Kick-off: benchtop gas chromatograph with autosampler

Public water and environmental laboratories need a gas chromatograph that runs liquid samples overnight without staff. They buy by tender, keep an instrument for ten years or more and let their own technicians service it. We plan 1,000 a year.

What it must do
- One split inlet and one flame ionisation detector, both to 300 °C. Column oven to 400 °C, at least 14 litres, cooling by itself between runs.
- At least 40 samples per loading, plus wash vials.
- Needle travel at 200 mm/s and plunger travel at 100 mm/s. Syringe and sample weigh up to 0.05 kg. Allow 3 N at the needle to pass a pre-pierced septum, either way.
- Syringe, septum and liner change without tools.
- The autosampler comes off in one piece, at most 12 kg, and goes back without new teaching.

What it must fit
- 2 mL vials 12 x 32 mm; 4 mL wash vials 15 x 45 mm.
- 10 microlitre syringes: needle 0.47 x 51 mm, plunger stroke 60 mm.
- Glass liners 5 x 95 mm, column cages of 180 mm, gas tube of 1.6 mm.
- Helium, hydrogen and air at up to 600 kPa.
- 230 V, 2,000 W.
- Bench space 800 mm wide, 900 mm deep and 1,300 mm high, with everything moving except the oven door. Complete mass up to 75 kg.

Safety
- EN 61010-1. Opening the oven door must stop heater and fan. The needle must not drop when power fails. Indoor use, 10 to 35 °C.

We have sheet-metal, machining, painting, wiring and assembly shops. Regular suppliers cover castings, mouldings, extrusions, forgings, printed parts, springs, rubber, glass, circuit boards and plating.

## Design

**What the brief loads**

The needle sets the sampler's limits. Free at its tip, 51 mm of 0.47 mm steel buckles at π²EI/4L² = 0.44 N, yet a septum asks for 3 N. So the needle needs a guide. In the oven the problem is growth: stainless steel lengthens by 0.66 % between 20 and 400 °C.

**1. Swing the syringe, slide the vials**

A turntable under a fixed syringe is simple, but 40 vials at 14 mm pitch need a circle of 178 mm diameter, right over the inlet that technicians must reach. A gantry leaves the inlet free, but two long horizontal slides must then carry the whole vertical axis.

I choose a tower that swings the needle on a radius of 145 mm, and a tray that slides front to back. Each row of vials lies on the needle's arc, so one tray position serves a whole row. Five rows give 48 places. The rows need tray positions from -14 to +40 mm; the tray runs on to +86 mm. Three wash vials stand on the same arc.

**2. Keep the sampler off the hot roof**

A base of about 200 x 390 mm set wholly on the roof would cover the inlet or the detector. The swing axis therefore stands 60 mm outside the cabinet's left side, on a 4 mm steel deck. The sampler's 78 N act at most about 80 mm outside the cabinet's edge: 6.3 N m, or 12 MPa in a deck 202 mm wide there. Two dowels locate the sampler and two thumb screws hold it from below.

**3. A fast lift that cannot fall**

At 200 mm/s a screw of 4 mm lead would turn at 3,000 rpm. A 20-tooth belt pulley moves 40 mm a turn and needs 300 rpm. The carriage runs on two hardened 8 mm rods in ball bushings.

- Load going up: weight 10 N, septum 3 N, guide friction about 3 N and acceleration 2 N, less 2.5 N from the balance spring at the top: about 16 N.
- Available: 0.3 N m / 6.37 mm = 47 N at stall; I rate it at 30 N.
- A belt does not hold by itself, so the motor has a spring-applied brake: 0.25 N m / 6.37 mm = 39 N.

**4. Guide the needle to the septum**

A sliding foot carries a bush with a 0.8 mm hole. It starts at the needle's tip and stops on the septum nut while the needle goes on. The free length is then at most 49 mm, clamped above and guided below, and buckling rises to 2.05π²EI/L² = 3.9 N. A cone under the bush finds the nut from 3 mm away. At the top of the lift a lug pushes the guide down again.

One rod guides, in two oiled bronze bushes over 28 mm; the other only stops rotation. The needle is 26.6 mm from the guiding rod, so the guide would jam at a friction of 28/(2 x 26.6) = 0.53, well above oiled bronze.

**5. Swing, tray and plunger drives**

- **Swing:** about 5.2 kg at a radius of gyration of 0.1 m, brought to 90°/s in 0.2 s, takes 0.41 N m. A 0.3 N m stepper through 5 to 1 gives 1.5 N m at stall; I rate it at 1 N m. Two 6005 bearings, 68 mm apart, carry the tower. Its cables rise through the 16 mm bore of the spindle.
- **Tray:** 0.14 N m on a pinion of 10 mm pitch radius gives 14 N, for well under 1 kg on a profile rail.
- **Plunger:** a screw of 4 mm lead moves 0.02 mm per full step, or 0.003 microlitre. At 100 mm/s it turns at 1,500 rpm, which is fast for this stepper.

**6. Let the oven grow inside a cool cabinet**

The chamber is 250 x 360 x 175 mm in front of the baffle, in 0.8 mm stainless steel. Ceramic fibre is 29.5 mm thick at the sides, 35 to 38 mm at floor, roof and rear, and 48 mm in the door. For 0.5 m², 0.1 W/m K and 370 K, the thinnest layer would lose about 630 W, so a 1,600 W coil leaves power for heating up.

Bolting the liner hard to the bulkhead would buckle its mouth. The mouth frame lies on 2 mm millboard, its corners are slit and its screws stand in slots. At the screws, growth is up to 0.8 mm sideways and 1.3 mm vertically; the slots allow 0.8 and 1.4 mm, but not together: in their round ends the screw needs √(0.8² + 0.7²) = 1.06 mm and has 0.8 mm. They must be widened.

**7. Cool with the door shut**

Opening the door would cool fastest, but nobody is there at night. One shaft turns a rectangular intake shutter and two round exhaust shutters. A duct takes room air to the eye behind the impeller. The fan motor sits outside the rear wall, on a bracket. The 8 mm shaft passes the wall in a 13 mm hole, without a seal.

**8. Hot inlet, cooler seal**

Inlet and detector each sit in an aluminium block with heater, sensor and cut-out. The inlet's block reaches 5.5 mm above the lowest needle tip, so the sample evaporates in the heated length. A thin neck separates the block from the liner's O-ring. Hand-turned brass nuts hold septum and liner.

**9. Gas, power and cables**

Six proportional valves each have a 1,000 kPa pressure sensor. The door switch lies in series with the coil of the relay that feeds heater and fan. The sampler takes 24 V from the chromatograph through one plug. Two flat cables follow the carriage in a hanging loop.

**Making, at 1,000 a year**

- Frame and panels: steel sheet, laser-cut or turret-punched, then folded; clinch nuts where no hand reaches.
- Oven: liner in stainless sheet, outer shell in galvanised sheet, both welded.
- Inlet and detector bodies, spindle and sleeve: turned.
- Plastic covers, tray and rack: moulded ABS with draft; the gas hood in polycarbonate.
- Tower spine: its own aluminium extrusion, drilled and tapped.
- Bought: motors, bearings, rail, belts, valves, sensors, insulation, heaters, syringe.

**Assembly and service**

1. Base pan, insulated oven shell, bulkhead.
2. Liner from the front; fan, impeller, then baffle with heater.
3. Flaps and ducts; inlet and detector through the roof; column.
4. Bay plate, top cover with gas parts, door, boards, panels, hood, deck.
5. Sampler built aside, then set on its dowels; leak test, earth test, voltage test, teaching.

To change the syringe, raise the lift, ease three thumb screws, swing the bar up, take out the screw that it leaves free and lift the sleeve out through the 47 mm window. This works only once the guide can drop clear of the needle.

**Check against the brief**

- **Bench space:** met; about 700 x 805 x 1,166 mm with tray and tower moving.
- **Mass:** met at an estimated 59 kg; sampler about 8 kg, to be weighed.
- **Oven volume:** met, 15.7 litres.
- **400 °C oven, 300 °C zones, cooling, rooms of 10 to 35 °C:** to be tested.
- **Samples:** met, 48.
- **Given fits:** met, except for the vials: those of 12 and 15 mm stand in holes of 12.1 and 15.2 mm, which tolerances can close, so the holes must grow. The slider's range is the plunger's 60 mm, the liner's bore is 6.2 mm, the fittings take 1.6 mm tube, and the column cage hangs in a chamber 250 mm wide.
- **Payload:** met; the syringe weighs 17 g.
- **Septum force:** 3 N against 3.9 N at buckling. The margin is thin; to be tested.
- **Speeds:** lift at 300 rpm and plunger at 1,500 rpm, both to be tested under load; the plunger is the doubtful one. If it loses steps, its screw needs a longer lead.
- **Tool-free changes:** met for the septum. Not shown for the syringe: one thumb screw must come right out, as the heads stand 21 mm apart and the sleeve is 21.96 mm across there. The raised needle's tip also stays 14 mm deep in the guide's foot; the guide must be made to drop clear of it. Missed for the liner: its nut turns by hand, but the glass ends 10 mm down in a 13 mm bore and needs tweezers. Before release the inlet's top must be changed so that fingers can grip the glass and draw it out, and this must be tested on an aged seal. The model doesn't have this change yet: its glass still ends 10 mm down in the bore.
- **Refit without teaching:** dowel play moves the needle by under 0.2 mm either way, and the cone catches 3 mm. Met.
- **600 kPa:** sensors suit it; joints to be leak-tested.
- **2,000 W:** 1,600 + 69 for the fan + 140 for the zones + 150 = 1,959 W before converter losses. Tight; to be measured. The coil's tolerance can use up the last 41 W, so the control must cap its power.
- **Door interlock and power failure:** met by circuit and brake.
- **EN 61010-1:** to be tested. The control must also shut off the hydrogen when the flame dies.
- **Ten years of use:** not shown; spring, belts and flat cables must be tested over that many strokes.

Weak spots still open: the balance spring's hooks see about 32 x 10.3 x 6/π = 630 MPa at the bottom of the lift, so their life needs testing. No axis has an encoder, so a lost step shows only at the next homing; the control must home before each sample. The liner's rubber seal depends on the neck staying cool. With 300 °C below and FKM's usual limit of 200 °C above, the neck passes about 12 W; unless the head sheds that, it must be longer.

design.py (build123d, millimetres) builds the pieces and their assembly, and ends with product, the parts list, where each made piece names the folder of its shop programs. Its other words: bodies: what moves as one, the first standing still; joins: how the copies of a body hold; joints: a tree, each at 0 in the pose drawn; after: joints that move first; holds_by: the pair that keeps a setting, or hand, or load; stops: copies that meet at the end of a range; couples: gears, screws, belts and cables; springs: their two ends; cables: drawn only; order: each copy with the way it comes from, and how far; show: about six seconds of the product at work; yearly: how many are made in a year; spec: the ratings, loads, sizes and flows of such a product; drives: what moves each axis; tools: tool points with their payload; unit: two parts of one bought reducer or screw. Part 1 of 6:

FILE: design.py
"""Benchtop gas chromatograph with a tower autosampler for liquid samples.

Cabinet, oven and door pieces are drawn about the cabinet's origin: on the bench, under the middle of the bulkhead.
Sampler pieces are drawn about the sampler's origin: on the swing axis, at the underside of its base.
"""
from functools import cache
from math import acos, asin, atan2, cos, degrees, hypot, pi, radians, sin, sqrt, tan

from build123d import *


X, Y, Z = Vector(1, 0, 0), Vector(0, 1, 0), Vector(0, 0, 1)
ADD, CUT, KEEP = Mode.ADD, Mode.SUBTRACT, Mode.INTERSECT
PITCH = {3: 0.5, 4: 0.7, 5: 0.8, 6: 1.0}
FINE = 1.0  # pitch of the gas fittings' threads
DRILL_POINT = 0.3  # height of a 118 degree point over the drill's diameter
PRESS_HOLE = {3: 4.2, 4: 5.4}  # for self-clinching nuts and standoffs
EDGE_BREAK = 0.3  # on cut edges that a hand meets, and a fifth of the sheet at most
SET_HOLE, SET_PILOT = 4.2, 23.5  # a stepper shifts 0.6 each way in these, which sets its belt or its mesh


def at(point, way=Z):
    """A place whose z axis points along way: out of the work, for a screw."""
    way = Vector(way)
    return Location(Plane(origin=point, x_dir=Y if abs(way.X) > 0.5 else X, z_dir=way))


def spots(way, points):
    return [at(p, way) for p in points]


def polar(r, angle):
    return r * cos(radians(angle)), r * sin(radians(angle))


def square(side):
    return [(sx * side / 2, sy * side / 2) for sx in (-1, 1) for sy in (-1, 1)]


def belt_centres(length, teeth_a, teeth_b):
    """Centre distance of two pulleys of 2 mm pitch in a belt of that length."""
    b = length - teeth_a - teeth_b
    return (b + sqrt(b * b - 8 * ((teeth_b - teeth_a) / pi) ** 2)) / 4


# ---------------------------------------------------------------- cabinet
HALF, DEPTH, FLOOR, TOP = 200, 505, 15, 533
SKIN, CHASSIS = 1.0, 2.0  # sheet of the panels and of the frame
DIMPLE_D, DIMPLE_H = 12, 3
FRAME = HALF - SKIN - DIMPLE_H  # outer faces of the frame's side flanges
PAN_TOP = FLOOR + CHASSIS
COVER_TOP = TOP - SKIN
BACK = DEPTH - SKIN
PANEL_LIP = 28
PANEL_SCREWS = [(20, 458), (20, 264), (20, 32), (305, 32), (485, 32)]
PANEL_PINHOLES = [(y, z) for y in (57, 158, 259) for z in (262, 422)]
UPPER_VENTS = dict(y=46, z=461.5, count=10, pitch=6.4, length=31, width=2.5)
LOWER_VENTS = dict(y=106, z=81, count=59, pitch=6.4, length=29, width=2.5)
PORT, PORT_D, PORT_RING, PORT_H = (129, 480), 28, 40, 2
SWITCH_AT, SWITCH_RECESS, SWITCH_HOLE = (72, 45), (46, 44), (22, 28)
LEFT_PORTS = [(82, 306), (82, 168), (82, 88), (299, 229)]
LEFT_PINHOLES = [(y, z) for y in (88, 157, 315) for z in (350, 410)] + [(157, 269), (157, 209)]
FEET = [(x, y) for x in (-180, 180) for y in (40, 470)]
WELL = (-160, 150, 18, 350)
WELL_TRAY = dict(y0=196, y1=352, floor=514, lip=20)
TUBE_Z = 523  # the gas tubes cross the well at this height
GRILLE = dict(x0=-186, x1=133, z0=463, z1=507, slots=40, pitch=7.2, length=32, width=4)
BAY_X, BAY_TOP = 150, 512  # the plate that carries the electrics
BAY_FACE = BAY_X + CHASSIS
WAY_D, SMALL_WAY_D = 20, 14
BAY_WAYS = [(70, 490), (200, 490), (290, 490), (330, 300), (400, 250), (455, 485)]  # cable ways
GLAND_AT, FUSE_AT, LINK_AT, DATA_AT = (163, 75), (163, 130), (-160, 490), (-160, 445)
CASE_FAN = dict(z=430, side=120, deep=25, holes=105)
PANEL_WAY, DOOR_WAY, VALVE_WAY, PRESSURE_WAY = (182, 290), (136, 234), (10, 390), (146, 455)  # cable ways
BULKHEAD_ROWS = (272, 437)  # of the screws beside the hinges

# ---------------------------------------------------------------- deck and hood
DECK_T, DECK_FRONT, DECK_STEP, DECK_BACK = 4, -34, (40, -14), 205
DECK_HATCH, DECK_SET = (-135, 50, 30, 145), 1.5  # under the inlet cover; the deck slides on its screws to centre the needle
DECK_TOP = TOP + DECK_T
INLET, DETECTOR = (-115, 52), (28, 115)
COVER_SLITS = [(-104, 66, 129), (-85, 149, 180)]  # x, from, to; the inlet's tubes rise through the first when its cup is lifted
SHELF = dict(x0=82, corner=282, tip=327, y0=-2, y1=212, t=3, post=15)
SHELF_POSTS = [(x, y) for x in (95, 185) for y in (18, 180)]
SHELF_SLOTS = [(x, y) for x in (142, 233) for y in (22, 188)]
HOOD_ROWS = [(TOP, 194, 346, 484), (607, 192, 347.5, 482.5), (709, 182, 398, 480)]  # z, half width, front, back
HOOD_NOTCH = (147, 578)
MANIFOLDS, MANIFOLD = [(-80, 382), (105, 382)], (90, 40, 40)
VALVE_XS, PORT_RISE = (-30, 0, 30), 29
VALVES = [(x + dx, y) for x, y in MANIFOLDS for dx in VALVE_XS]  # carrier, septum purge, split, hydrogen, air, make-up
GAUGE_PANEL_Y, GAUGES = 415, [(-9, 676), (38, 676), (38, 630)]
TRAP_AT = (49, 359)

# ---------------------------------------------------------------- oven
OVEN_X, OVEN_W, OVEN_Z0, OVEN_Z1, BAFFLE_Y = -32, 250, 70, 430, 175
OVEN_MID = (OVEN_Z0 + OVEN_Z1) / 2
LINER_T, LINER_BACK = 0.8, 258
GASKET_T, MOUTH = 2, (OVEN_X - 145, OVEN_X + 145, 44, 458)  # millboard keeps the mouth frame off the bulkhead
MOUTH_Y = -GASKET_T - LINER_T
SHELL_T, SHELL_HALF, SHELL_FRONT, SHELL_BACK = 1.5, 158, 6.5, 298.5
SHELL_FLOOR, SHELL_ROOF, SHELL_TOP = 34, 466, 482
LAG_HALF = 127  # inner faces of the side insulation
FAN_Z, FAN_FACE, FAN_SCREWS, IMPELLER_Y = 270, 330, 74, 212
SHAFT_WAY = 13  # round the 8 mm fan shaft: room for the scatter of the sheet work and for the liner's growth
VENT_Z, EXHAUST_X, EXHAUST_D, INTAKE = 112, 84, 66, (70, 60)
INTAKE_DUCT = dict(half=49, y=IMPELLER_Y + 9, z0=78, z1=322, eye=86)
FLAP_AXIS = (303.5, 160)
FLAP_TEETH, MOTOR_TEETH = 60, 20
FLAP_MOTOR_Y = 322
FLAP_MOTOR_Z = FLAP_AXIS[1] + sqrt(belt_centres(200, MOTOR_TEETH, FLAP_TEETH) ** 2 - (FLAP_MOTOR_Y - FLAP_AXIS[0]) ** 2)
BAFFLE_POSTS = [(OVEN_X + x, z) for x in (-110, 110) for z in (175, 385)]
HEATER_POSTS = [(OVEN_X + x, FAN_Z + z) for x, z in square(152)]
LEAD_WAYS = [(OVEN_X + 60, 405), (OVEN_X - 60, 405)]  # heater leads, sensor leads
MESH = dict(hole=8, pitch=10, r=76)
COLUMN = dict(y=88, z=288, d=180)
ZONE_SEAT = 495  # the heights of inlet and detector count from here
ZONE_BLOCK, BLOCK_END, STEM_END = (40, 25), -52.5, -62
ZONE_ROOF = SHELL_ROOF + SHELL_T - ZONE_SEAT
BRACKET_HALF, BRACKET_TOPS, ZONE_SPACER, JACKET_T = 34, (26, 0), 6, 10  # the inlet's, then the detector's
BLOCK_TOPS = [top - SHELL_T - ZONE_SPACER for top in BRACKET_TOPS]
ZONE_KEYS = ((22, 19), (20, 17))  # each body's head and its flats, by which the bracket holds it against a spanner
ELEMENTS = [(-13, -23.5, 3.2), (13, -22, 6.5), (-13, -18.5, 4)]  # x, z and bore of sensor, cartridge heater and cut-out

# ---------------------------------------------------------------- door
WALL, DRAFT = 3.0, 1.0  # of the large mouldings
CORNER_R = WALL / 2  # where two of their walls meet
DOOR_T, DOOR_PLATE, DOOR_SEAM, DOOR_EDGE_Y = 1.5, -56.5, -26, -76
DOOR_Z0, DOOR_Z1 = 19.5, 528.5
FRAME_WAY = dict(y=DOOR_PLATE - 0.3, lean=3.5, inside=10, outside=60)  # through the mouldings' inner side walls
SPLIT_X, STRIP_X, STRIP_Z, WEDGE_X = 44, 191, 153, 182
DOOR_CURVE = [(-210, -68), (-160, -85), (-110, -92), (-60, -93), (0, -90), (54, -85)]
CREASE = (163, 170, 3)  # from, to, step back
GRIP = dict(x=-176, y=-85, z0=220, z1=360, ramp=13)
FINGER_WAY = (-55, -31, 258, 324)
HINGE_AXIS, HINGE_ZS, HINGE_L = (199, -3.6), (87, 420), 50
PAD = (-168, 104, 58, 442)
DOOR_SEAL = dict(width=6, t=3, squeeze=0.75)
PAD_FACE = DOOR_SEAL["squeeze"] - DOOR_SEAL["t"] + MOUTH_Y
LATCH_PIVOT, LATCH_GUIDE, KEEPER_AT = (-182, 345), (-180, 229), (-185, 242)
LATCH_Y, LATCH_T, LATCH_SPRING_Z, LATCH_OPEN = -11.8, 3, 290, 2.2
DOOR_SWITCH_AT, DOOR_SWITCH_HOLE = (-178, 519), (20, 12)  # on the latch side
PAD_RIM_Y = -24  # the pad tray's painted rim stays back from the hot mouth frame
PANEL = Pos(113.5, -80, TOP) * Rot(Z=4.5) * Rot(X=85)  # the sloping face of the control strip
STRIP_FACE = Pos(113.5, -78, 0) * Rot(Z=4.5)
PANEL_DEPTH, BOARD_T = 9.5, 1.6
DISPLAY = (88, 126, -117)  # window's width, height and middle
UPPER_KEYS = [(-39, -35, 22, 22, 4)] + [(p, -41, 21, 11, 5.4) for p in (-14, 11, 36)]  # across, down, width, height, radius
LOWER_KEYS = ([(p, -199, 10, 10, 5) for p in (-33, -4, 25)] + [(45, -199, 8, 8, 4)]
              + [(p, q, 20, 10.5, 5.2) for p in (-41, -16) for q in (-222, -239, -322)]
              + [(21 + p, -230 + q, 9.5, 9.5, 4.75) for p, q in ((0, 9), (0, -9), (-13, 0), (13, 0))]
              + [(p, -256 - 16.5 * k, 20, 10.5, 5.2) for p in (-41, -16, 9, 34) for k in range(4)]
              + [(21.5, -322, 45, 10.5, 5.2)])
PANEL_LAMPS = [(p, -28) for p in (-21, 4, 29)]
PANEL_BOARD, PANEL_BOARD_HOLES = (-62, 62, -336, -21), [(p, q) for p in (-58, 58) for q in (-34, -200, -325)]

# ---------------------------------------------------------------- boards in the bay: middle (y, z), size
BAY_BOARDS = {"main": ((200, 400), (130, 100)), "driver": ((200, 250), (130, 110)), "electrometer": ((82, 440), (90, 56))}
BOARD_POST = 6
SUPPLY_AT, TRANSFORMER_AT, RELAY_AT, TERMINAL_AT, BIAS_AT = (400, 410), (420, 325), (300, 90), (440, 75), (75, 385)
CAPACITOR_AT, ZONE_FUSE_AT = (235, 112), (448, 250)  # the fan motor's run capacitor and the zone heaters' fuse
CAPACITOR_EARS, ZONE_FUSE_EARS = ((-25, 0), (25, 0)), ((-21, 0), (21, 0))
SSR_AT = [(y, 180) for y in (370, 420, 470)]
SOCKETS = {  # where each cable plugs in, on its board
    "main": {"supply": (55, -10), "driver": (0, -40), "panel": (-54, -10), "electrometer": (-54, 18), "oven sensor": (-30, 42), "inlet sensor": (-15, 42), "detector sensor": (0, 42),
             "sampler": (30, 42), "data": (55, 20), "door": (-38, -42)},
    "driver": {"main": (0, 25), "supply": (55, 10), "flap": (55, -15), "igniter": (-55, 10), **{f"valve {k}": (-45 + 10 * k, -47) for k in range(6)}, **{f"relay {k}": (15 + 10 * k, -47) for k in range(4)},
               **{f"pressure {k}": (-45 + 12 * k, 49) for k in range(6)}},
    "electrometer": {"main": (36, 0), "signal": (-26, 18)},
    "panel": {"main": (21.5, -297)},
    "controller": {"link": (-48, -12), "keypad": (0, -34), "tray": (-36, 35), "swing": (-12, 35), "lift": (12, 35), "plunger": (36, 35),
                   "tray home": (49, 18), "swing home": (49, 5), "lift home": (49, -8), "plunger home": (49, -21), "brake": (-20, -36)},
    "keypad": {"controller": (0, 28)},
}

# ---------------------------------------------------------------- sampler base
REACH = 145
SAMPLER_FOOT, BASE_PLATE_T, BASE_PLATE_TOP = 7, 5, 3
BASE_PLATE_Z = BASE_PLATE_TOP - BASE_PLATE_T
SAMPLER = Pos(INLET[0] - REACH, INLET[1], DECK_TOP + SAMPLER_FOOT - BASE_PLATE_Z)
BASE_PLAN = [("arc", 0, -231), (84, -224, 9), ("arc", 95, -150), (100, -70, 6), ("arc", 77, 10), (101, 89, 6), (100, 142, 9), ("arc", 0, 162)]
BASE_H, LEDGE_H, HUMP_H = 66, 47, 92
CREST = (80, 84.5, -190)  # half width, height, back
UPPER_BAY = (73, 10, 250)  # deepest x, its y, radius
KEYPAD = Pos(0, -229, 10) * Rot(X=65)
KEYPAD_DEPTH = 6
KEYPAD_KEYS = ([(a, 17, 14, 14, 7) for a in (-30, -10, 10, 30)] + [(-66, s, 8.5, 8.5, 4.25) for s in (31, 42, 53)]
               + [(62 + a, 42 + s, 8.5, 8.5, 4.25) for a, s in ((0, 11), (0, -11), (-7.5, 0), (7.5, 0))])
KEYPAD_LAMPS = [(-54, 33 + 6 * k) for k in range(4)]
KEYPAD_HOLES = [(a, s) for a in (-45, 45) for s in (30, 54)]
KEYPAD_OUTLINE = [(42, 7.5, 3), (42, 25), (75, 25, 3), (75, 58.5, 3)]
KEYPAD_WINDOW = (74, 14, 45)
WASH_ANGLES, WASH_NECK = (66, 75, 84), 37
DRIVE_Z, DRIVE_T = 38, 5
DRIVE_TOP = DRIVE_Z + DRIVE_T
FOOT_ROWS, HOLD_DOWN_A, DOWEL_A = (-64, 104), 40, 20  # two thumb screws and two dowels hold the sampler on its deck
SAMPLER_FEET = [(a, y) for side, y in zip((84, 91), FOOT_ROWS) for a in (-side, HOLD_DOWN_A, side)]
SHELL_POSTS = [(a, -165) for a in (-68, 68)]
PEDESTAL_POSTS = [(a, 0) for a in (-56, 56)]
CONTROLLER = ((0, -138), (112, 84))
LINK_WAY, SENSOR_WAY = (-56, 134), (48, -115)  # cable ways
SWING_TEETH, SWING_RANGE = 100, (-120, 85)
SWING_MOTOR_Y = belt_centres(330, MOTOR_TEETH, SWING_TEETH)
DOG = dict(angle=-90 - sum(SWING_RANGE) / 2, reach=52, half=6, z=17.5, t=3)  # the swing's stop and home flag
SWING_STOPS = [polar(48, DOG["angle"] + end + s * 13) for end, s in zip(SWING_RANGE, (-1, 1))]
PILLARS = [(a, y) for a in (-62, 62) for y in (-182, 60)] + SWING_STOPS
HOUSING_TOP, HOUSING_D, BEARING = 118, 54, (25, 47, 12)
PEDESTAL = (69, 70, 125.5)  # radius below, above, top
TRAY_RANGE, TRAY_POSTS, SLIDE_Z, SLIDE_T = (-14, 86), [(a, -98) for a in (-52, 52)], 56, 5
SLIDE_TOP, POST_H = SLIDE_Z + SLIDE_T, 20
RAIL, BLOCK_Y = (-190, -40), -80
RAIL_HOLES = [RAIL[0] + 12.5 + 25 * k for k in range(6)]
MODULE, PINION_TEETH, PINION_AT = 1, 20, (-57, -70)
RACK = dict(y0=-96, length=124, w=10, h=8, holes=(-80, 12))
RACK_LINE = PINION_AT[0] + MODULE * PINION_TEETH / 2
TRAY_PLAN = [(84, -188, 6), (84, -104, 20), (76, -76, 4), ("arc", 0, -90.5)]
TRAY_SIDE = [(-189, 55), (-182, 103, 8), (-150, 105, 25), (-121, 82, 15), (-60, 82), (-60, 55)]
TRAY_Z0, TRAY_LEDGE, TRAY_FLOOR, TRAY_WALL = 67, 82, 89, 2.5
TRAY_SILL = (66, 94)  # half width and height of the low part of its front
TRAY_GROOVE_R, LEDGE_GAP = 1, 46  # the rack's rim stands in a groove, whose floor ends this far each side of the crest
VIAL_RACK_PLAN, VIAL_RACK_TOP, VIAL_RACK_WALL, VIAL_RACK_LEAD = [(73, -172, 5), (73, -80, 5), ("arc", 0, -94)], 104, 2, 0.6
VIAL_ROWS, VIAL_COLUMNS = [-14 + 13.5 * k for k in range(5)], [-63 + 14 * k for k in range(10)]
VIAL_HOLES = [(a, row - sqrt(REACH ** 2 - a * a)) for row in VIAL_ROWS for a in VIAL_COLUMNS if row < VIAL_ROWS[-1] or abs(a) < 60]

# ---------------------------------------------------------------- tower
TOWER_R, TOWER_SEAM = 71, (62, 72.6)
TOWER_PLAN = [("arc", 176, 0), (170, 29, 7), ("arc", 118, 56.5), TOWER_SEAM, (0, TOWER_R), ("arc", -TOWER_R, 0)]
TOWER_Z0, TOWER_Z1, CAP_TOP = 126, 573, 620
WINDOW = (47, 169, 379)
TOWER_VENTS = [-14 + 20 * k for k in range(4)]
COLLAR_WALL = 2.5
COLLAR_SIDE = [(80, 126.5), (150, 125.4), (185, 125), (185, 148.5), (150, 148), ("arc", 112, 141.5), (80, 129.5)]
PLATE_T, FLOOR_PLATE, TOP_PLATE = 6, 129, 565
SPINE = dict(toe=48, back=60, web=64, half=46, wing=94, span=60, t=3)
SPINE_SCREWS = [(67, v) for v in (-39.5, 39.5)]
SPINDLE_SCREWS = [polar(21.5, 45 + 90 * k) for k in range(4)]
CAP_SCREWS = [(u, 0) for u in (-45, 45)]
SPINE_WAYS = [(-22, 440), (22, 415)]  # for the carriage cable and the lift sensor's
ROD_U, ROD_V, ROD_D = 97, 22, 8
LIFT_RANGE, LIFT_MOTOR_Z, BELT_U = (-54, 114), 535, 74
IDLER_Z = LIFT_MOTOR_Z - belt_centres(780, MOTOR_TEETH, MOTOR_TEETH)
BACK_PLATE = (108, 112)
BUSHING_Z, CLAMP_Z = 233, 280
RIBBON_U, RIBBON_V, RIBBON_Z, RIBBON_LOOP = 80, -14.8, 400, 220  # the carriage's flat cables hang in a rolling loop between spine and bracket
SPRING_AT, SPRING_ZS = (97, -7), (284, 557)
HOLDER_Z, MOTOR_BLOCK_Z = (116, 144), (293, 305)
HOLDER_MID, WAIST_R, HOLDER_BAR = sum(HOLDER_Z) / 2, 10.98, dict(t=3, w=10, v=16.5)
SCREW_U, SCREW_LEAD, PLUNGER_RANGE, SLIDER_Z = 131, 4, (-10, 50), (222, 242)
GUIDE_ROD, GUIDE_TRAVEL, GUIDE_RESET, FOOT_Z = (130, 22), 47, 46, (66, 76)
GUIDE_TOP = HOLDER_Z[1] + GUIDE_TRAVEL + 4
LUG_Z, LUG_T = GUIDE_TOP + LIFT_RANGE[1] - GUIDE_RESET, 3
NEEDLE_TIP, BARREL = 16, (67, 198)
SYRINGE_PLUNGER_D, SYRINGE_BORE = 0.46, 0.48  # a 10 microlitre syringe with a scale of 60

# ---------------------------------------------------------------- screws: each place is where the head bears
SIDES = (-1, 1)
foot_screws = spots(-Z, [(x, y, FLOOR - 4) for x, y in FEET])
shell_screws = spots(Z, [(OVEN_X + x, 308.5, PAN_TOP + SHELL_T) for x in (-135, 0, 135)])
DUCT_FOOT, DUCT_SCREW_YS = 50, (360, 460)
duct_screws = spots(Z, [(OVEN_X + s * (EXHAUST_X + DUCT_FOOT), y, PAN_TOP + SKIN) for s in SIDES for y in DUCT_SCREW_YS])
pan_front_screws = spots(-Y, [(x, 0, 26) for x in (-140, 0, 140)])
cover_front_screws = spots(-Y, [(x, 0, 521) for x in (-150, 0, 150)])
mouth_screws = spots(-Y, [(OVEN_X + x, MOUTH_Y, z) for x in (-118, 118) for z in (52, 450)])
grille_screws = spots(-Y, [(x, -LINER_T, 485) for x in (GRILLE["x0"] + 7, GRILLE["x1"] - 7)])
tie_screws = spots(-Y, [(138, 0, z) for z in BULKHEAD_ROWS])
bay_front_screws = spots(-Y, [(165, 0, z) for z in (110, *BULKHEAD_ROWS)])
bay_rear_screws = spots(Y, [(163, DEPTH, z) for z in (230, 470)])
bay_foot_screws = spots(Z, [(164, y, PAN_TOP + CHASSIS) for y in (70, 430)])
HINGE_HOLES = (-17, 0, 17)
hinge_screws = spots(Y, [(180, CHASSIS, z + dz) for z in HINGE_ZS for dz in HINGE_HOLES])
side_screws = {s: spots(X * s, [(s * (FRAME + SKIN), y, z) for y, z in PANEL_SCREWS]) for s in SIDES}
lip_screws = spots(Z, [(s * 182, 468, TOP) for s in SIDES])
rear_screws = spots(Y, [(x, DEPTH, z) for x in (-183, OVEN_X, 140) for z in (28, 520)])
case_fan_screws = spots(Y, [(OVEN_X + x, DEPTH, CASE_FAN["z"] + z) for x, z in square(CASE_FAN["holes"])])
DATA_PORT = at((DATA_AT[0], DEPTH, DATA_AT[1]), Y)
jack_seats = [Pos(s * 12.5, 0, 0) for s in SIDES]  # D-sub 9
well_screws = spots(Z, [(x, y, COVER_TOP) for x in (WELL[0] - 7, WELL[1] + 7) for y in (225, 315)])
deck_screws = spots(Z, [(x, y, DECK_TOP) for x, y in ((-177, 52), (-177, 130), (184, 60), (184, 130))])
inlet_cover_screws = spots(Z, [(x, y, DECK_TOP + SKIN) for x, y in ((-151, 22), (22, 152), (-40, 196))])
shelf_screws = spots(Z, [(x, y, DECK_TOP + SHELF["post"] + SHELF["t"] + 0.8) for x, y in SHELF_POSTS])
hood_screws = spots(Z, [(x, 492, COVER_TOP + 3.5) for x in (-120, 120)])
trap_seat = at((*TRAP_AT, COVER_TOP))
gauge_panel_screws = spots(Z, [(x, GAUGE_PANEL_Y + 14, COVER_TOP + SHELL_T) for x in (-130, 20)])
manifold_screws = spots(-Z, [(x + s * 15, y, COVER_TOP - CHASSIS) for x, y in MANIFOLDS for s in SIDES])
fan_screws = spots(Y, [(OVEN_X + x, FAN_FACE + 3, FAN_Z + z) for x, z in square(FAN_SCREWS)])
baffle_screws = spots(-Y, [(x, BAFFLE_Y, z) for x, z in BAFFLE_POSTS])
heater_screws = spots(-Y, [(x, BAFFLE_Y, z) for x, z in HEATER_POSTS])
oven_sensor_screws = spots(-Y, [(OVEN_X + x, BAFFLE_Y, 400) for x in (-60, 0)])
flap_plate_screws = {s: spots(X * s, [(OVEN_X + s * (SHELL_HALF + CHASSIS), 287, z) for z in (150, 235)]) for s in SIDES}
FLAP_FACE = OVEN_X + SHELL_HALF
flap_motor_screws = spots(X, [(FLAP_FACE + CHASSIS, FLAP_MOTOR_Y + y, FLAP_MOTOR_Z + z) for y, z in square(26)])
ZONES = [Pos(*xy, ZONE_SEAT) for xy in (INLET, DETECTOR)]
zone_screws = [spots(Z, [(x, 0, top) for x in (-15, 15)]) for top in BRACKET_TOPS]
zone_foot_screws = spots(Z, [(s * (BRACKET_HALF + 8), 0, ZONE_ROOF + SHELL_T) for s in SIDES])
roof_screws = [zone * p for zone in ZONES for p in zone_foot_screws]
zone_set_screw = at((0, -12, -18), -Y)
element_seats = spots(Y, [(x, ZONE_BLOCK[1] / 2, z) for x, z, _ in ELEMENTS])
element_screws = [at((x / abs(x) * ZONE_BLOCK[0] / 2, 0, z), X * x) for x, z, _ in ELEMENTS]
skin_screws = spots(Y, [(x, DOOR_PLATE + DOOR_T, z) for x in (-160, -60, 25) for z in (38, 500)])
strip_screws = spots(Y, [(x, DOOR_PLATE + DOOR_T, z) for x, z in ((60, 518), (170, 518), (118, 172), (170, 172))])
lower_strip_screws = spots(Y, [(x, DOOR_PLATE + DOOR_T, z) for x, z in ((60, 38), (170, 38), (145, 130))])
panel_board_screws = [PANEL * at((p, q, -PANEL_DEPTH - BOARD_T), -Z) for p, q in PANEL_BOARD_HOLES]
keeper_seat = at((KEEPER_AT[0], 0, KEEPER_AT[1]), -Y)
latch_seats = spots(Y, [(x, DOOR_PLATE + DOOR_T, z) for x, z in (LATCH_PIVOT, LATCH_GUIDE)])
striker_seat = at((DOOR_SWITCH_AT[0], DOOR_PLATE + DOOR_T, DOOR_SWITCH_AT[1]), Y)
latch_peg = at((PAD[0], LATCH_Y + LATCH_T / 2, LATCH_SPRING_Z), -X)
door_cable_ways = spots(Y, [(PANEL_WAY[0], CHASSIS, PANEL_WAY[1]), (DOOR_WAY[0], DOOR_PLATE + DOOR_T, DOOR_WAY[1])])


def board_holes(size):
    return [(sx * (size[0] / 2 - 4.5), sy * (size[1] / 2 - 4.5)) for sx in SIDES for sy in SIDES]


def on_bay(yz, lift=0.0):
    return at((BAY_FACE + lift, *yz), X)


bay_board_posts = [on_bay(mid) * Pos(*p) for mid, size in BAY_BOARDS.values() for p in board_holes(size)]
bay_unit_screws = [on_bay(mid, 3) * Pos(*p) for mid, ps in [(SUPPLY_AT, [(-74, 0), (74, 0)]), (RELAY_AT, [(-30, 0), (30, 0)]), (TERMINAL_AT, [(-26, 0), (26, 0)]),
                                                          (BIAS_AT, [(-26, 0), (26, 0)]), *[(ssr, [(0, -24), (0, 24)]) for ssr in SSR_AT],
                                                          (CAPACITOR_AT, CAPACITOR_EARS), (ZONE_FUSE_AT, ZONE_FUSE_EARS)] for p in ps]
transformer_screw = at((BAY_X - 50, *TRANSFORMER_AT), -X)
earth_screw = on_bay((400, 54), 1)

sampler_feet = spots(-Z, [(a, y, BASE_PLATE_Z) for a, y in SAMPLER_FEET])
sampler_screws = spots(-Z, [(HOLD_DOWN_A, y, BASE_PLATE_Z - SAMPLER_FOOT - DECK_T) for y in FOOT_ROWS])
sampler_dowels = spots(-Z, [(DOWEL_A, y, BASE_PLATE_TOP) for y in FOOT_ROWS])
link_gland_seat = at((*LINK_WAY, HUMP_H))
pillar_screws = spots(-Z, [(a, y, BASE_PLATE_Z) for a, y in PILLARS])
controller_posts = [Pos(*CONTROLLER[0], BASE_PLATE_TOP) * Pos(*p) for p in board_holes(CONTROLLER[1])]
housing_screws = spots(Z, [(*polar(31, 45 + 90 * k), DRIVE_TOP + 5) for k in range(4)])
swing_motor_screws = spots(-Z, [(a, SWING_MOTOR_Y + y, DRIVE_Z) for a, y in square(31)])
tray_motor_screws = spots(Z, [(PINION_AT[0] + a, PINION_AT[1] + y, DRIVE_TOP) for a, y in square(26)])
rail_screws = spots(Z, [(0, RAIL_HOLES[k], DRIVE_TOP + 3.5) for k in (0, 2, 5)])
block_screws = spots(Z, [(a, BLOCK_Y + y, SLIDE_TOP) for a, y in square(20)])
rack_screws = spots(Z, [(RACK_LINE + 5, y, SLIDE_TOP) for y in RACK["holes"]])
base_shell_screws = spots(Z, [(a, y, BASE_H) for a, y in SHELL_POSTS])
pedestal_screws = spots(Z, [(a, y, BASE_H + 2.5) for a, y in PEDESTAL_POSTS])
tray_screws = spots(Z, [(a, y, SLIDE_TOP + POST_H + TRAY_WALL) for a, y in TRAY_POSTS])
keypad_screws = [KEYPAD * at((a, s, -KEYPAD_DEPTH - BOARD_T), -Z) for a, s in KEYPAD_HOLES]
spindle_screws = spots(Z, [(u, v, FLOOR_PLATE + PLATE_T) for u, v in SPINDLE_SCREWS])
spine_screws = spots(-Z, [(u, v, FLOOR_PLATE) for u, v in SPINE_SCREWS]) + spots(Z, [(u, v, TOP_PLATE + PLATE_T) for u, v in SPINE_SCREWS])
rod_screws = spots(X, [(ROD_U + ROD_D / 2 + 4, s * ROD_V, z + PLATE_T / 2) for s in SIDES for z in (FLOOR_PLATE, TOP_PLATE)])
lift_motor_screws = spots(X, [(SPINE["web"], v, LIFT_MOTOR_Z + z) for v, z in square(31)])
idler_screw = at((BELT_U + 10, 0, IDLER_Z), X)
lug_screws = spots(X, [(SPINE["wing"] + LUG_T, 52, LUG_Z + z) for z in (14, 26)])
front_cover_screws = spots(-X, [(SPINE["wing"] - SPINE["t"], s * 53, z) for s in SIDES for z in (160, 540)])
rear_shell_screws = spots(-X, [(-TOWER_R, 0, z + PLATE_T / 2) for z in (FLOOR_PLATE, TOP_PLATE)])
cap_screws = spots(Z, [(u, v, TOP_PLATE + PLATE_T + WALL) for u, v in CAP_SCREWS])
bushing_screws = spots(X, [(BACK_PLATE[1], s * ROD_V + v, BUSHING_Z + z) for s in SIDES for v in (-12, 12) for z in (-21, 21)])
holder_screws = spots(-X, [(BACK_PLATE[0], s * 10, HOLDER_MID) for s in SIDES])
motor_block_screws = spots(-X, [(BACK_PLATE[0], s * 6, sum(MOTOR_BLOCK_Z) / 2) for s in SIDES])
plunger_motor_screws = spots(-Z, [(SCREW_U + u, v, MOTOR_BLOCK_Z[0]) for u, v in square(26)])
clamp_foot_screws = spots(-X, [(BACK_PLATE[0] - CHASSIS, 19, CLAMP_Z + z) for z in (-6, 6)])
BELT_V = MOTOR_TEETH / pi  # the belt's pitch line
CLAMP_US = (BELT_U - 4, BELT_U + 10)  # one screw on each side of the belt
clamp_screws = spots(Y, [(u, BELT_V + 0.4 + CHASSIS, CLAMP_Z) for u in CLAMP_US])
cable_bracket_screws = spots(-X, [(BACK_PLATE[0] - SHELL_T, -22, CLAMP_Z + z) for z in (-6, 6)])
ribbon_seats = [at((RIBBON_U, SPINE["t"] - SPINE["half"], RIBBON_Z), Y), at((RIBBON_U, RIBBON_V - SHELL_T, CLAMP_Z), -Y)]
bar_screws = spots(X, [(REACH + WAIST_R + HOLDER_BAR["t"], s * HOLDER_BAR["v"], HOLDER_MID) for s in SIDES])
button_screw = at((REACH + 10, 0, SLIDER_Z[0] + 3), X)
nut_screw = at((SCREW_U, 18.5, sum(SLIDER_Z) / 2), Y)
bush_screw = at((REACH + 11, 0, sum(FOOT_Z) / 2), X)
guide_detent = at((BACK_PLATE[1] + 3, GUIDE_ROD[1], HOLDER_MID), -X)
# Home sensors look at the slide plate, the stop dog, a ball bushing and the plunger slider's wing, from 3.5 to 6.5 away.
SENSOR_POST = 10
swing_sensor_seat, lift_sensor_seat = Rot(Z=DOG["angle"] - 90) * at((0, 55, DRIVE_Z), -Z), at((SPINE["web"], ROD_V, 361), X)
SENSORS = {"tray": at((36, BLOCK_Y, DRIVE_TOP)), "swing": swing_sensor_seat * Pos(0, 0, BOARD_POST), "lift": lift_sensor_seat * Pos(0, 0, SENSOR_POST), "plunger": at((BACK_PLATE[1], -16, 220), X)}
SENSOR_H = 6.5
sensor_screws = {axis: place * Pos(0, 0, SENSOR_H) for axis, place in SENSORS.items()}

# Pulleys: z runs from the hub's end through the teeth.
PULLEYS = {"swing": at((0, SWING_MOTOR_Y, 36), -Z), "lift": at((BELT_U - 8.5, 0, LIFT_MOTOR_Z), X), "flap": at((FLAP_FACE + 3, FLAP_MOTOR_Y, FLAP_MOTOR_Z), X)}
FLAP_PULLEY = at((FLAP_FACE + 3.2, *FLAP_AXIS), X)
SWING_PULLEY = at((0, 0, DRIVE_Z), -Z)
HUB = at((OVEN_X, IMPELLER_Y, FAN_Z), -Y)
PINION = Pos(*PINION_AT, SLIDE_Z - 1)

# Press nuts: for each sheet, the screws that go into it, each kind with its grip to the sheet's far face
NUTS = {
    "Base pan": [(foot_screws, 4 + CHASSIS), (shell_screws, SHELL_T + CHASSIS), (bay_foot_screws + pan_front_screws, 2 * CHASSIS),
                 (duct_screws + rear_screws[::2] + side_screws[1][2:] + side_screws[-1][2:], SKIN + CHASSIS)],
    "Bulkhead": [(mouth_screws, CHASSIS - MOUTH_Y), (grille_screws, LINER_T + CHASSIS), (side_screws[1][:2] + side_screws[-1][:2], SKIN + CHASSIS)],
    "Top cover": [(cover_front_screws, 2 * CHASSIS), (rear_screws[1::2] + lip_screws, SKIN + CHASSIS), (deck_screws, DECK_T + SKIN + CHASSIS), (hood_screws, 3.5 + CHASSIS),
                  (gauge_panel_screws, SHELL_T + CHASSIS), ([trap_seat], CHASSIS)],
    "Bay plate": [(bay_front_screws, 2 * CHASSIS), (bay_rear_screws, SKIN + CHASSIS), (bay_unit_screws, 3 + CHASSIS), ([earth_screw], 1 + CHASSIS)],
    "Shell tie": [(tie_screws, CHASSIS + SHELL_T)],
    "Well tray": [(well_screws, CHASSIS + SKIN)],
    "Fan bracket": [(fan_screws, 3 + CHASSIS)],
    **{f"Hinge-{k + 1}": [(hinge_screws[3 * k:3 * k + 3], CHASSIS + 2.5)] for k in range(2)},
}
SMALL_NUTS = {f"Shell side-{k + 1}": [(flap_plate_screws[s], CHASSIS + SHELL_T)] for k, s in enumerate(SIDES)}


def nut_seats(*sheets):
    return [p * Pos(0, 0, -grip) * Rot(X=180) for sheet in sheets for places, grip in (NUTS | SMALL_NUTS)[sheet] for p in places]


# ================================================================ features
def slab(x0, x1, y0, y1, z0, z1, mode=ADD):
    with Locations(((x0 + x1) / 2, (y0 + y1) / 2, (z0 + z1) / 2)):
        Box(abs(x1 - x0), abs(y1 - y0), abs(z1 - z0), mode=mode)


def rods(places, d, z0, z1, mode=ADD):
    """A cylinder along each place's z."""
    with Locations(*[p * Pos(0, 0, (z0 + z1) / 2) for p in places]):
        Cylinder(d / 2, abs(z1 - z0), mode=mode)


def rod(d, z0, z1, mode=ADD):
    rods([Location()], d, z0, z1, mode)


def holes(places, d, depth=8, start=-1):
    """Through holes under each place, from start to depth."""
    rods(places, d, -start, -depth, CUT)


def press_holes(sheet):
    holes(nut_seats(sheet), PRESS_HOLE[4], CHASSIS + 0.5, -0.5)


def flats(across, z0, z1, sides=SIDES):
    """Flats for a spanner or a set screw, square to x."""
    for s in sides:
        slab(s * across / 2, s * across, -across, across, z0, z1, CUT)


def turned(profile, places=(Location(),), mode=ADD):
    """A body of revolution about each place's z, from (radius, z) corners."""
    with BuildSketch(Plane.XZ) as section:
        add(outline(profile))
    body = revolve(section.sketch, Axis.Z, mode=Mode.PRIVATE)
    with Locations(*places):
        add(body, mode=mode)


def blind(places, d, depth, start=0.0):
    """Drilled blind holes, with the drill's point."""
    end = start + depth
    turned([(0, 0.5 - start), (d / 2, 0.5 - start), (d / 2, -end), (0, -end - DRILL_POINT * d)], places, CUT)


def tapped(places, m, length, start=0.0, pitch=None):
    """Blind threads: the tap drill goes three pitches deeper."""
    pitch = pitch or PITCH[m]
    blind(places, m - pitch, length + 3 * pitch, start)
    holes(places, m, start + length, start - 0.5)


def countersunk(places, m, depth):
    head = 1.12 * m + 0.05
    clear = m / 2 + 0.2
    turned([(0, 0.5), (head, 0.5), (head, 0), (clear, clear - head), (clear, -depth), (0, -depth)], places, CUT)


def outline(points, inset=0.0):
    """A sketch from corners (x, y) or (x, y, radius); ("arc", x, y) lies on an arc between its neighbours."""
    points = list(points)
    points = points[1:] + points[:1] if points[0][0] == "arc" else points
    with BuildSketch() as sketch:
        with BuildLine():
            for a, b, c in zip(points, points[1:] + points[:1], points[2:] + points[:2]):
                if b[0] == "arc":
                    ThreePointArc(a[:2], b[1:], c[:2])
                elif a[0] != "arc":
                    Line(a[:2], b[:2])
        make_face()
        for x, y, r in (p for p in points if len(p) == 3 and p[0] != "arc"):
            fillet(sketch.vertices().sort_by_distance((x, y, 0))[0], r)
        if inset:
            offset(amount=-inset, kind=Kind.INTERSECTION, mode=Mode.REPLACE)
    face = sketch.sketch.faces()[0]
    return face if face.normal_at().Z > 0 else -face


def mirrored(half, about="y"):
    """A whole outline from one half; points on the axis stand once."""
    k = 0 if about == "y" else 1
    flip = lambda p: tuple(-v if i == k + (p[0] == "arc") else v for i, v in enumerate(p))
    return list(half) + [flip(p) for p in half[::-1] if p[k + (p[0] == "arc")] != 0]


def rectangle(x0, x1, y0, y1, r=0):
    return [(x, y, r) if r else (x, y) for x, y in ((x0, y0), (x1, y0), (x1, y1), (x0, y1))]


def prism(plane, points, a, b, mode=ADD, inset=0.0):
    """An outline on a plane, extruded from a to b along the plane's normal."""
    extrude(plane.offset(a) * outline(points, inset), b - a, dir=plane.z_dir, mode=mode)


def drafted(plane, points, a, b, inset=0.0, draft=DRAFT, mode=ADD, datum=None):
    """An outline that is true at datum and leans in from a toward b."""
    lean = lambda h: inset + (h - (a if datum is None else datum)) * (1 if b > a else -1) * tan(radians(draft))
    loft([plane.offset(h) * outline(points, lean(h)) for h in (a, b)], ruled=True, mode=mode)


def pads(plane, shapes, a, b, mode=ADD, more=0.0, pull=None):
    """Rounded rectangles (x, y, width, height, radius) on a plane, extruded from a to b; with a mould's pull, as far each way along it."""
    with BuildSketch(plane.offset(a)) as sketch:
        for w, h, r in dict.fromkeys(s[2:] for s in shapes):
            with Locations(*[s[:2] for s in shapes if s[2:] == (w, h, r)]):
                if w == h == 2 * r:
                    Circle(r + more)
                elif 2 * r == min(w, h):
                    SlotOverall(max(w, h) + 2 * more, 2 * (r + more), rotation=90 * (h > w))
                elif r:
                    RectangleRounded(w + 2 * more, h + 2 * more, r + more)
                else:
                    Rectangle(w + 2 * more, h + 2 * more)
    extrude(sketch.sketch, b - a, dir=pull or plane.z_dir, both=bool(pull), mode=mode)


def flange(a, b, out, up, reach, t):
    """A right-angled flange, bent to an inner radius of t. a to b is its outer corner; the sheet arrives along out and ends 2 t short of it."""
    a, b, out, up = map(Vector, (a, b, out, up))
    k = 1 - sqrt(0.5)
    section = [(-2 * t, 0), ("arc", -2 * t * k, 2 * t * k), (0, 2 * t), (0, reach), (-t, reach), (-t, 2 * t), ("arc", -t - t * k, t + t * k), (-2 * t, t)]
    extrude(Plane(a, x_dir=out, z_dir=out.cross(up)) * outline(section), (b - a).length, dir=(b - a).normalized())


def bosses(places, d, start, length, inside, room, pilot):
    """Screw bosses that stand on a moulding's wall, cored down to it."""
    cones = [p * Pos(0, 0, -start - length) * Solid.make_cone(d / 2 + length * tan(radians(0.6)), d / 2, length) for p in places]
    add([cone & inside for cone in cones])
    for p in places:
        wall = room.find_intersection_points(Axis(p.position, -Plane(p).z_dir))[-1][0]
        depth = round((wall - p.position).length - 1, 1)
        turned([(0, 1 - start), (pilot / 2 + 0.05, 1 - start), (pilot / 2 + 0.05 - depth * tan(radians(0.55)), -depth), (0, -depth)], [p], CUT)


def brushed(sheet, t, flange_ends=True):
    """A sheet piece with its cut edges broken on both sides. Screw holes stay square, and so may flange ends that lie in a notch."""
    with BuildPart() as piece:
        add(sheet)
        cuts = piece.faces().filter_by(lambda face: face.area < t * sum(edge.length for edge in face.edges()) / 2)
        ends = [] if flange_ends else [face for face in cuts.filter_by(GeomType.PLANE) if face.edges().filter_by(GeomType.CIRCLE)]
        rims = set((cuts - ends).edges())
        chamfer([edge for edge in (piece.faces() - cuts).edges() if edge in rims and not (edge.is_closed and edge.length < 8 * pi)], min(EDGE_BREAK, t / 5))
    return piece.part


def level_edges(part, z):
    return part.edges().filter_by(Plane.XY).filter_by_position(Axis.Z, z - 0.01, z + 0.01)


def hollow(*rooms, r=CORNER_R):
    """Cores a moulding out, and leaves its inside corners round. The rooms run past its rim."""
    for room in rooms:
        add(room.fillet(r, room.edges()), mode=CUT)


def hexagon(across, z0, z1, mode=ADD):
    prism(Plane.XY, [polar(across / sqrt(3), 60 * k) for k in range(6)], z0, z1, mode)


FRONT = Plane.XZ  # its normal is -y
SIDE = Plane.YZ


# ================================================================ cabinet
def make_base_pan():
    t = CHASSIS
    with BuildPart() as pan:
        slab(-FRAME + 2 * t, FRAME - 2 * t, 3 * t, BACK - 2 * t, FLOOR, PAN_TOP)
        flange((-FRAME, 3 * t, FLOOR), (-FRAME, BACK - 2 * t, FLOOR), -X, Z, 30, t)
        for y0, y1 in ((3 * t, 40), (104, BACK - 2 * t)):  # the power switch lies between these
            flange((FRAME, y0, FLOOR), (FRAME, y1, FLOOR), X, Z, 30, t)
        flange((-190, t, FLOOR), (190, t, FLOOR), -Y, Z, 17, t)
        for x0, x1 in ((-190, -176), (-56, -8), (114, 190)):  # the exhaust ducts slide in between these
            flange((x0, BACK, FLOOR), (x1, BACK, FLOOR), Y, Z, 21, t)
        press_holes("Base pan")
    return pan.part


def mouth_opening(a, b):
    """Cuts all but a narrow rim and four screw tabs from behind the mouth frame, so that little heat gets into the bulkhead."""
    x0, x1, z0, z1 = MOUTH
    side, (low, high) = (x1 - x0) / 2 - 4, (p.position.Z for p in mouth_screws[:2])
    tab = mouth_screws[-1].position.X - OVEN_X - 8
    half = [(tab, z0 + 4, 2), (tab, low + 8, 2), (side, low + 8, 2), (side, high - 8, 2), (tab, high - 8, 2), (tab, z1 - 4, 2)]
    prism(FRONT.shift_origin((OVEN_X, 0, 0)), mirrored(half), a, b, CUT)


def make_bulkhead():
    t = CHASSIS
    with BuildPart() as bulkhead:
        slab(-FRAME + 2 * t, FRAME - 2 * t, 0, t, FLOOR + 0.5, COVER_TOP)
        for s in SIDES:
            flange((s * FRAME, 0, 47), (s * FRAME, 0, 526), X * s, Y, 34, t)
        mouth_opening(-3, 1)
        pads(FRONT, [((GRILLE["x0"] + GRILLE["x1"]) / 2, 489, GRILLE["x1"] - GRILLE["x0"] - 28, 40, 3), (*DOOR_SWITCH_AT, *DOOR_SWITCH_HOLE, 0)], -3, 1, CUT)
        holes(door_cable_ways[:1], SMALL_WAY_D, 3)
        holes(spots(-Y, [(120, 0, 70 + 15.5 * k) for k in range(25)]), 11, 3)
        holes(pan_front_screws + cover_front_screws + tie_screws + bay_front_screws + hinge_screws + [keeper_seat], 4.5, 3)
        press_holes("Bulkhead")
    return bulkhead.part


cover_ways = spots(Z, [(x, y, COVER_TOP) for x, y in (VALVE_WAY, PRESSURE_WAY)])


def make_top_cover():
    t = CHASSIS
    with BuildPart() as cover:
        slab(-FRAME, FRAME, 3 * t, BACK - 2 * t, COVER_TOP - t, COVER_TOP)
        flange((DOOR_SWITCH_AT[0] + 16, t, COVER_TOP), (190, t, COVER_TOP), -Y, -Z, 18, t)
        flange((-190, BACK, COVER_TOP), (190, BACK, COVER_TOP), Y, -Z, 20, t)
        prism(Plane.XY, rectangle(*WELL, 8), TOP, TOP - 5, CUT)
        holes(manifold_screws + well_screws, 4.5, 3)
        holes(cover_ways, WAY_D)
        press_holes("Top cover")
    return cover.part


def make_well_tray():
    """Floors the well behind the deck, so that no hand or dropped thing gets to the mains leads and the oven"""
    t, (y0, y1, z, lip) = SKIN, WELL_TRAY.values()
    x0, x1, top = WELL[0] + 3, WELL[1] - 3, COVER_TOP - CHASSIS
    with BuildPart() as tray:
        slab(x0 + 2 * t, x1 - 2 * t, y0 + 2 * t, y1 - 2 * t, z, z + t)
        for s, x, y in zip(SIDES, (x0, x1), (y0, y1)):
            flange((x, y0 + 3 * t, z), (x, y1 - 3 * t, z), X * s, Z, top - z - 2 * t, t)
            flange((x - s * t, y0 + 3 * t, top), (x - s * t, y1 - 3 * t, top), Z, X * s, lip, t)
            flange((x0 + 3 * t, y, z), (x1 - 3 * t, y, z), Y * s, Z, top - z - 0.5, t)
        holes(spots(-Y, [(x, y0, TUBE_Z) for x, _ in (*VALVES[:2], TRAP_AT, *VALVES[3:])]), 4, 2)
        press_holes("Well tray")
    return tray.part


def emboss(place, w, h, height):
    """Presses a flat-topped form with 45 degree walls along -z of a place on a panel's outer face. h = 0: round."""
    for level, mode in ((-SKIN, ADD), (0, CUT)):
        if h:
            faces = [place * Pos(0, 0, level - d) * outline(rectangle(-w / 2 - m, w / 2 + m, -h / 2 - m, h / 2 + m, 3 + m)) for d, m in ((0, height), (height, 0))]
            loft(faces, ruled=True, mode=mode)
        else:
            turned([(0, level), (w / 2 + height, level), (w / 2, level - height), (0, level - height)], [place], mode)


def vent_row(y, z, count, pitch, length, width):
    return [(y + pitch * k, z, width, length, width / 2) for k in range(count)]


def side_panel(s, formed=True):
    face = lambda yz: at((s * HALF, *yz), X * s)
    with BuildPart() as panel:
        slab(s * (HALF - SKIN), s * HALF, 0.5, DEPTH, FLOOR, TOP - 2 * SKIN)
        flange((s * HALF, 0.5, TOP), (s * HALF, DEPTH, TOP), Z, -X * s, PANEL_LIP, SKIN)
        for place, w, h, height in panel_forms(s) if formed else []:
            emboss(place, w, h, height)
        holes([face(p) for p in PANEL_SCREWS] + lip_screws + deck_screws, 4.5, 6)
        if s > 0:
            holes([face(PORT)], PORT_D, 5)
            holes([face(p) for p in PANEL_PINHOLES], 4)
            pads(SIDE, vent_row(**UPPER_VENTS) + vent_row(**LOWER_VENTS) + [(*SWITCH_AT, *SWITCH_HOLE, 0)], HALF - 5, HALF + 1, CUT)
        else:
            holes([face(p) for p in LEFT_PORTS], PORT_D)
            holes([face(p) for p in LEFT_PINHOLES], 4)
    return panel.part


def panel_forms(s):
    """Dimples and recesses of a side panel: place, width, height (0: round), depth."""
    face = lambda yz: at((s * HALF, *yz), X * s)
    forms = [(face(p), DIMPLE_D, 0, DIMPLE_H) for p in PANEL_SCREWS]
    return forms + [(face(PORT), PORT_RING, 0, PORT_H), (face(SWITCH_AT), *SWITCH_RECESS, DIMPLE_H)] * (s > 0)


def make_right_panel():
    return side_panel(1)


def make_left_panel():
    return side_panel(-1)


rear_fittings = spots(Y, [(x, DEPTH, z) for x, z in (GLAND_AT, LINK_AT, FUSE_AT)])


def make_rear_panel():
    half = HALF - SKIN - 0.1
    with BuildPart() as panel:
        slab(-half + 2 * SKIN, half - 2 * SKIN, BACK, DEPTH, FLOOR, TOP - 2.5)
        for s in SIDES:
            flange((s * half, DEPTH, FLOOR), (s * half, DEPTH, TOP - 2.5), X * s, -Y, 10, SKIN)
        ducts = [(k, VENT_Z + z) for k in range(-10, 11) for z in (-50, 0, 50)]
        fan = [(k, CASE_FAN["z"] + z) for k in range(-4, 5) for z in (-25, 25)]
        pads(FRONT, [(OVEN_X + 12 * k, z, 9, 46, 4.5) for k, z in ducts + fan] + [(*DATA_AT, 18.6, 10, 0)], -DEPTH - 1, -BACK + 1, CUT)
        holes(rear_screws + bay_rear_screws + case_fan_screws, 4.5, 2)
        holes([DATA_PORT * p for p in jack_seats], 3.2, 2)
        holes(rear_fittings, 16.2, 2)
    return panel.part

def grille_slots():
    middle = (GRILLE["x0"] + GRILLE["x1"]) / 2
    return vent_row(middle - GRILLE["pitch"] * (GRILLE["slots"] - 1) / 2, 485, GRILLE["slots"], GRILLE["pitch"], GRILLE["length"], GRILLE["width"])


def make_grille():
    with BuildPart() as grille:
        slab(GRILLE["x0"], GRILLE["x1"], -LINER_T, 0, GRILLE["z0"], GRILLE["z1"])
        pads(FRONT, grille_slots(), -1, 2, CUT)
        holes(grille_screws, 4.5)
    return grille.part


def make_bay_plate():
    t = CHASSIS
    with BuildPart() as plate:
        slab(BAY_X, BAY_FACE, 3 * t, BACK - 2 * t, PAN_TOP + 2 * t, BAY_TOP - 2 * t)
        flange((BAY_X, t, 100), (BAY_X, t, 460), -Y, X, 22, t)
        flange((BAY_X, BACK, 160), (BAY_X, BACK, 490), Y, X, 22, t)
        for z, out in ((PAN_TOP, -Z), (BAY_TOP, Z)):
            flange((BAY_X, 30, z), (BAY_X, 480, z), out, X, 22, t)
        holes([on_bay(p) for p in BAY_WAYS], WAY_D, 3)
        holes(bay_foot_screws, 4.5, 3)
        holes([on_bay(TRANSFORMER_AT)], 6.5, 3)
        holes(bay_board_posts, PRESS_HOLE[3], 3)
        press_holes("Bay plate")
    return plate.part


def make_deck_plate():
    left, front, (step, edge) = -358, DECK_FRONT, DECK_STEP
    pin_hole, pin_slot = (tuple((SAMPLER * p).position)[:2] for p in sampler_dowels)
    with BuildPart() as deck:
        prism(Plane.XY, [(left, front, 8), (step, front, 2), (step, edge, 2), (HALF, edge, 2), (HALF, DECK_BACK, 2), (-HALF, DECK_BACK, 2), (-HALF, 168, 8), (left, 168, 8)], TOP, DECK_TOP)
        prism(Plane.XY, rectangle(*DECK_HATCH, 8), TOP - 1, DECK_TOP + 1, CUT)
        slots = [(p.position.X, p.position.Y, 4.6 + 2 * DECK_SET, 4.6, 2.3) for p in deck_screws]
        pads(Plane.XY, slots + [(*pin_hole, 5.1, 5.1, 2.55), (*pin_slot, 5.2, 8, 2.6), (-135, -25, 5, 5, 2.5)], TOP - 1, DECK_TOP + 1, CUT)
        holes([SAMPLER * p for p in sampler_screws], 4.5, DECK_T + 1)
        holes(inlet_cover_screws, 3)
        holes(spots(Z, [(x, y, DECK_TOP) for x, y in SHELF_POSTS]), 4)
    return deck.part


def make_inlet_cover():
    with BuildPart() as cover:
        prism(Plane.XY, rectangle(-160, 72, 12, DECK_BACK - 2, 3), DECK_TOP, DECK_TOP + SKIN)
        slits = [(x, (y0 + y1) / 2, 3, y1 - y0, 1.5) for x, y0, y1 in COVER_SLITS]
        pads(Plane.XY, [(*INLET, 34, 34, 2), (*DETECTOR, 18, 18, 9), *slits], TOP, DECK_TOP + 2, CUT)
        holes(inlet_cover_screws, 3.4)
    return cover.part


def make_shelf():
    s, z = SHELF, DECK_TOP + SHELF["post"]
    with BuildPart() as shelf:
        prism(Plane.XY, [(s["x0"], s["y0"], 3), (s["corner"], s["y0"], 20), ("arc", s["tip"], (s["y0"] + s["y1"]) / 2), (s["corner"], s["y1"], 20), (s["x0"], s["y1"], 3)], z, z + s["t"])
        pads(Plane.XY, [(x, y, 26, 5, 2.5) for x, y in SHELF_SLOTS], z - 1, z + 4, CUT)
        holes(shelf_screws, 4.5)
    return shelf.part


@cache
def hood_body(wall=0.0):
    rows = [(z - (wall if k == 2 else 2 * bool(wall) * (k == 0)), half, y0, y1) for k, (z, half, y0, y1) in enumerate(HOOD_ROWS)]
    with BuildPart() as body:
        loft([Plane.XY.offset(z) * outline(rectangle(-half + wall, half - wall, y0 + wall, y1 - wall, 6 - wall)) for z, half, y0, y1 in rows], ruled=True)
        fillet(body.faces().sort_by(Axis.Z)[-1].edges(), 4 - wall)
    return body.part


@cache
def hood_notches():
    half, top = HOOD_NOTCH
    with BuildPart() as notches:
        prism(FRONT, [(-half - 2, TOP - 5), (half + 2, TOP - 5), (half, top, 3), (-half, top, 3)], -360, -335)
        prism(FRONT, [(-32, TOP - 5), (32, TOP - 5), (30, TOP + 14, 3), (-30, TOP + 14, 3)], -495, -470)  # for the gas supply tubes
    return notches.part


def make_gas_hood():
    back = HOOD_ROWS[0][3]
    with BuildPart() as hood:
        add(hood_body())
        for place in hood_screws:
            x = place.position.X
            drafted(Plane.XY, rectangle(x - 9, x + 9, back - 2, back + 14, 2), TOP, place.position.Z)
            rods([place], 10, -2.4, COVER_TOP - place.position.Z)
        add(hood_body(WALL), mode=CUT)
        add(hood_notches(), mode=CUT)
        holes(hood_screws, 4.5)
    return hood.part


def make_gauge_panel():
    t, y = SHELL_T, GAUGE_PANEL_Y
    with BuildPart() as panel:
        prism(FRONT, [(-150, COVER_TOP + 2 * t), (150, COVER_TOP + 2 * t), (150, 700, 4), (-150, 700, 4)], -y, -y - t)
        flange((-150, y, COVER_TOP), (150, y, COVER_TOP), -Z, Y, 24, t)
        holes(spots(-Y, [(x, y, z) for x, z in GAUGES]), 10.2, 3)
        pads(FRONT, [(x, COVER_TOP + 24, 76, 26, 7) for x, _ in MANIFOLDS], -y + 1, -y - 3, CUT)
        holes(gauge_panel_screws, 4.5, 3)
    return panel.part


manifold_ports = spots(Z, [(x, 0, MANIFOLD[2]) for x in VALVE_XS])
manifold_inlets = spots(Y, [(x, MANIFOLD[1] / 2, 18) for x in VALVE_XS])
manifold_outlets = spots(-Y, [(x, -MANIFOLD[1] / 2, PORT_RISE) for x in VALVE_XS])
manifold_taps = spots(Y, [(x, MANIFOLD[1] / 2, PORT_RISE) for x in VALVE_XS])
manifold_feet = spots(-Z, [(s * 15, 0, 0) for s in SIDES])
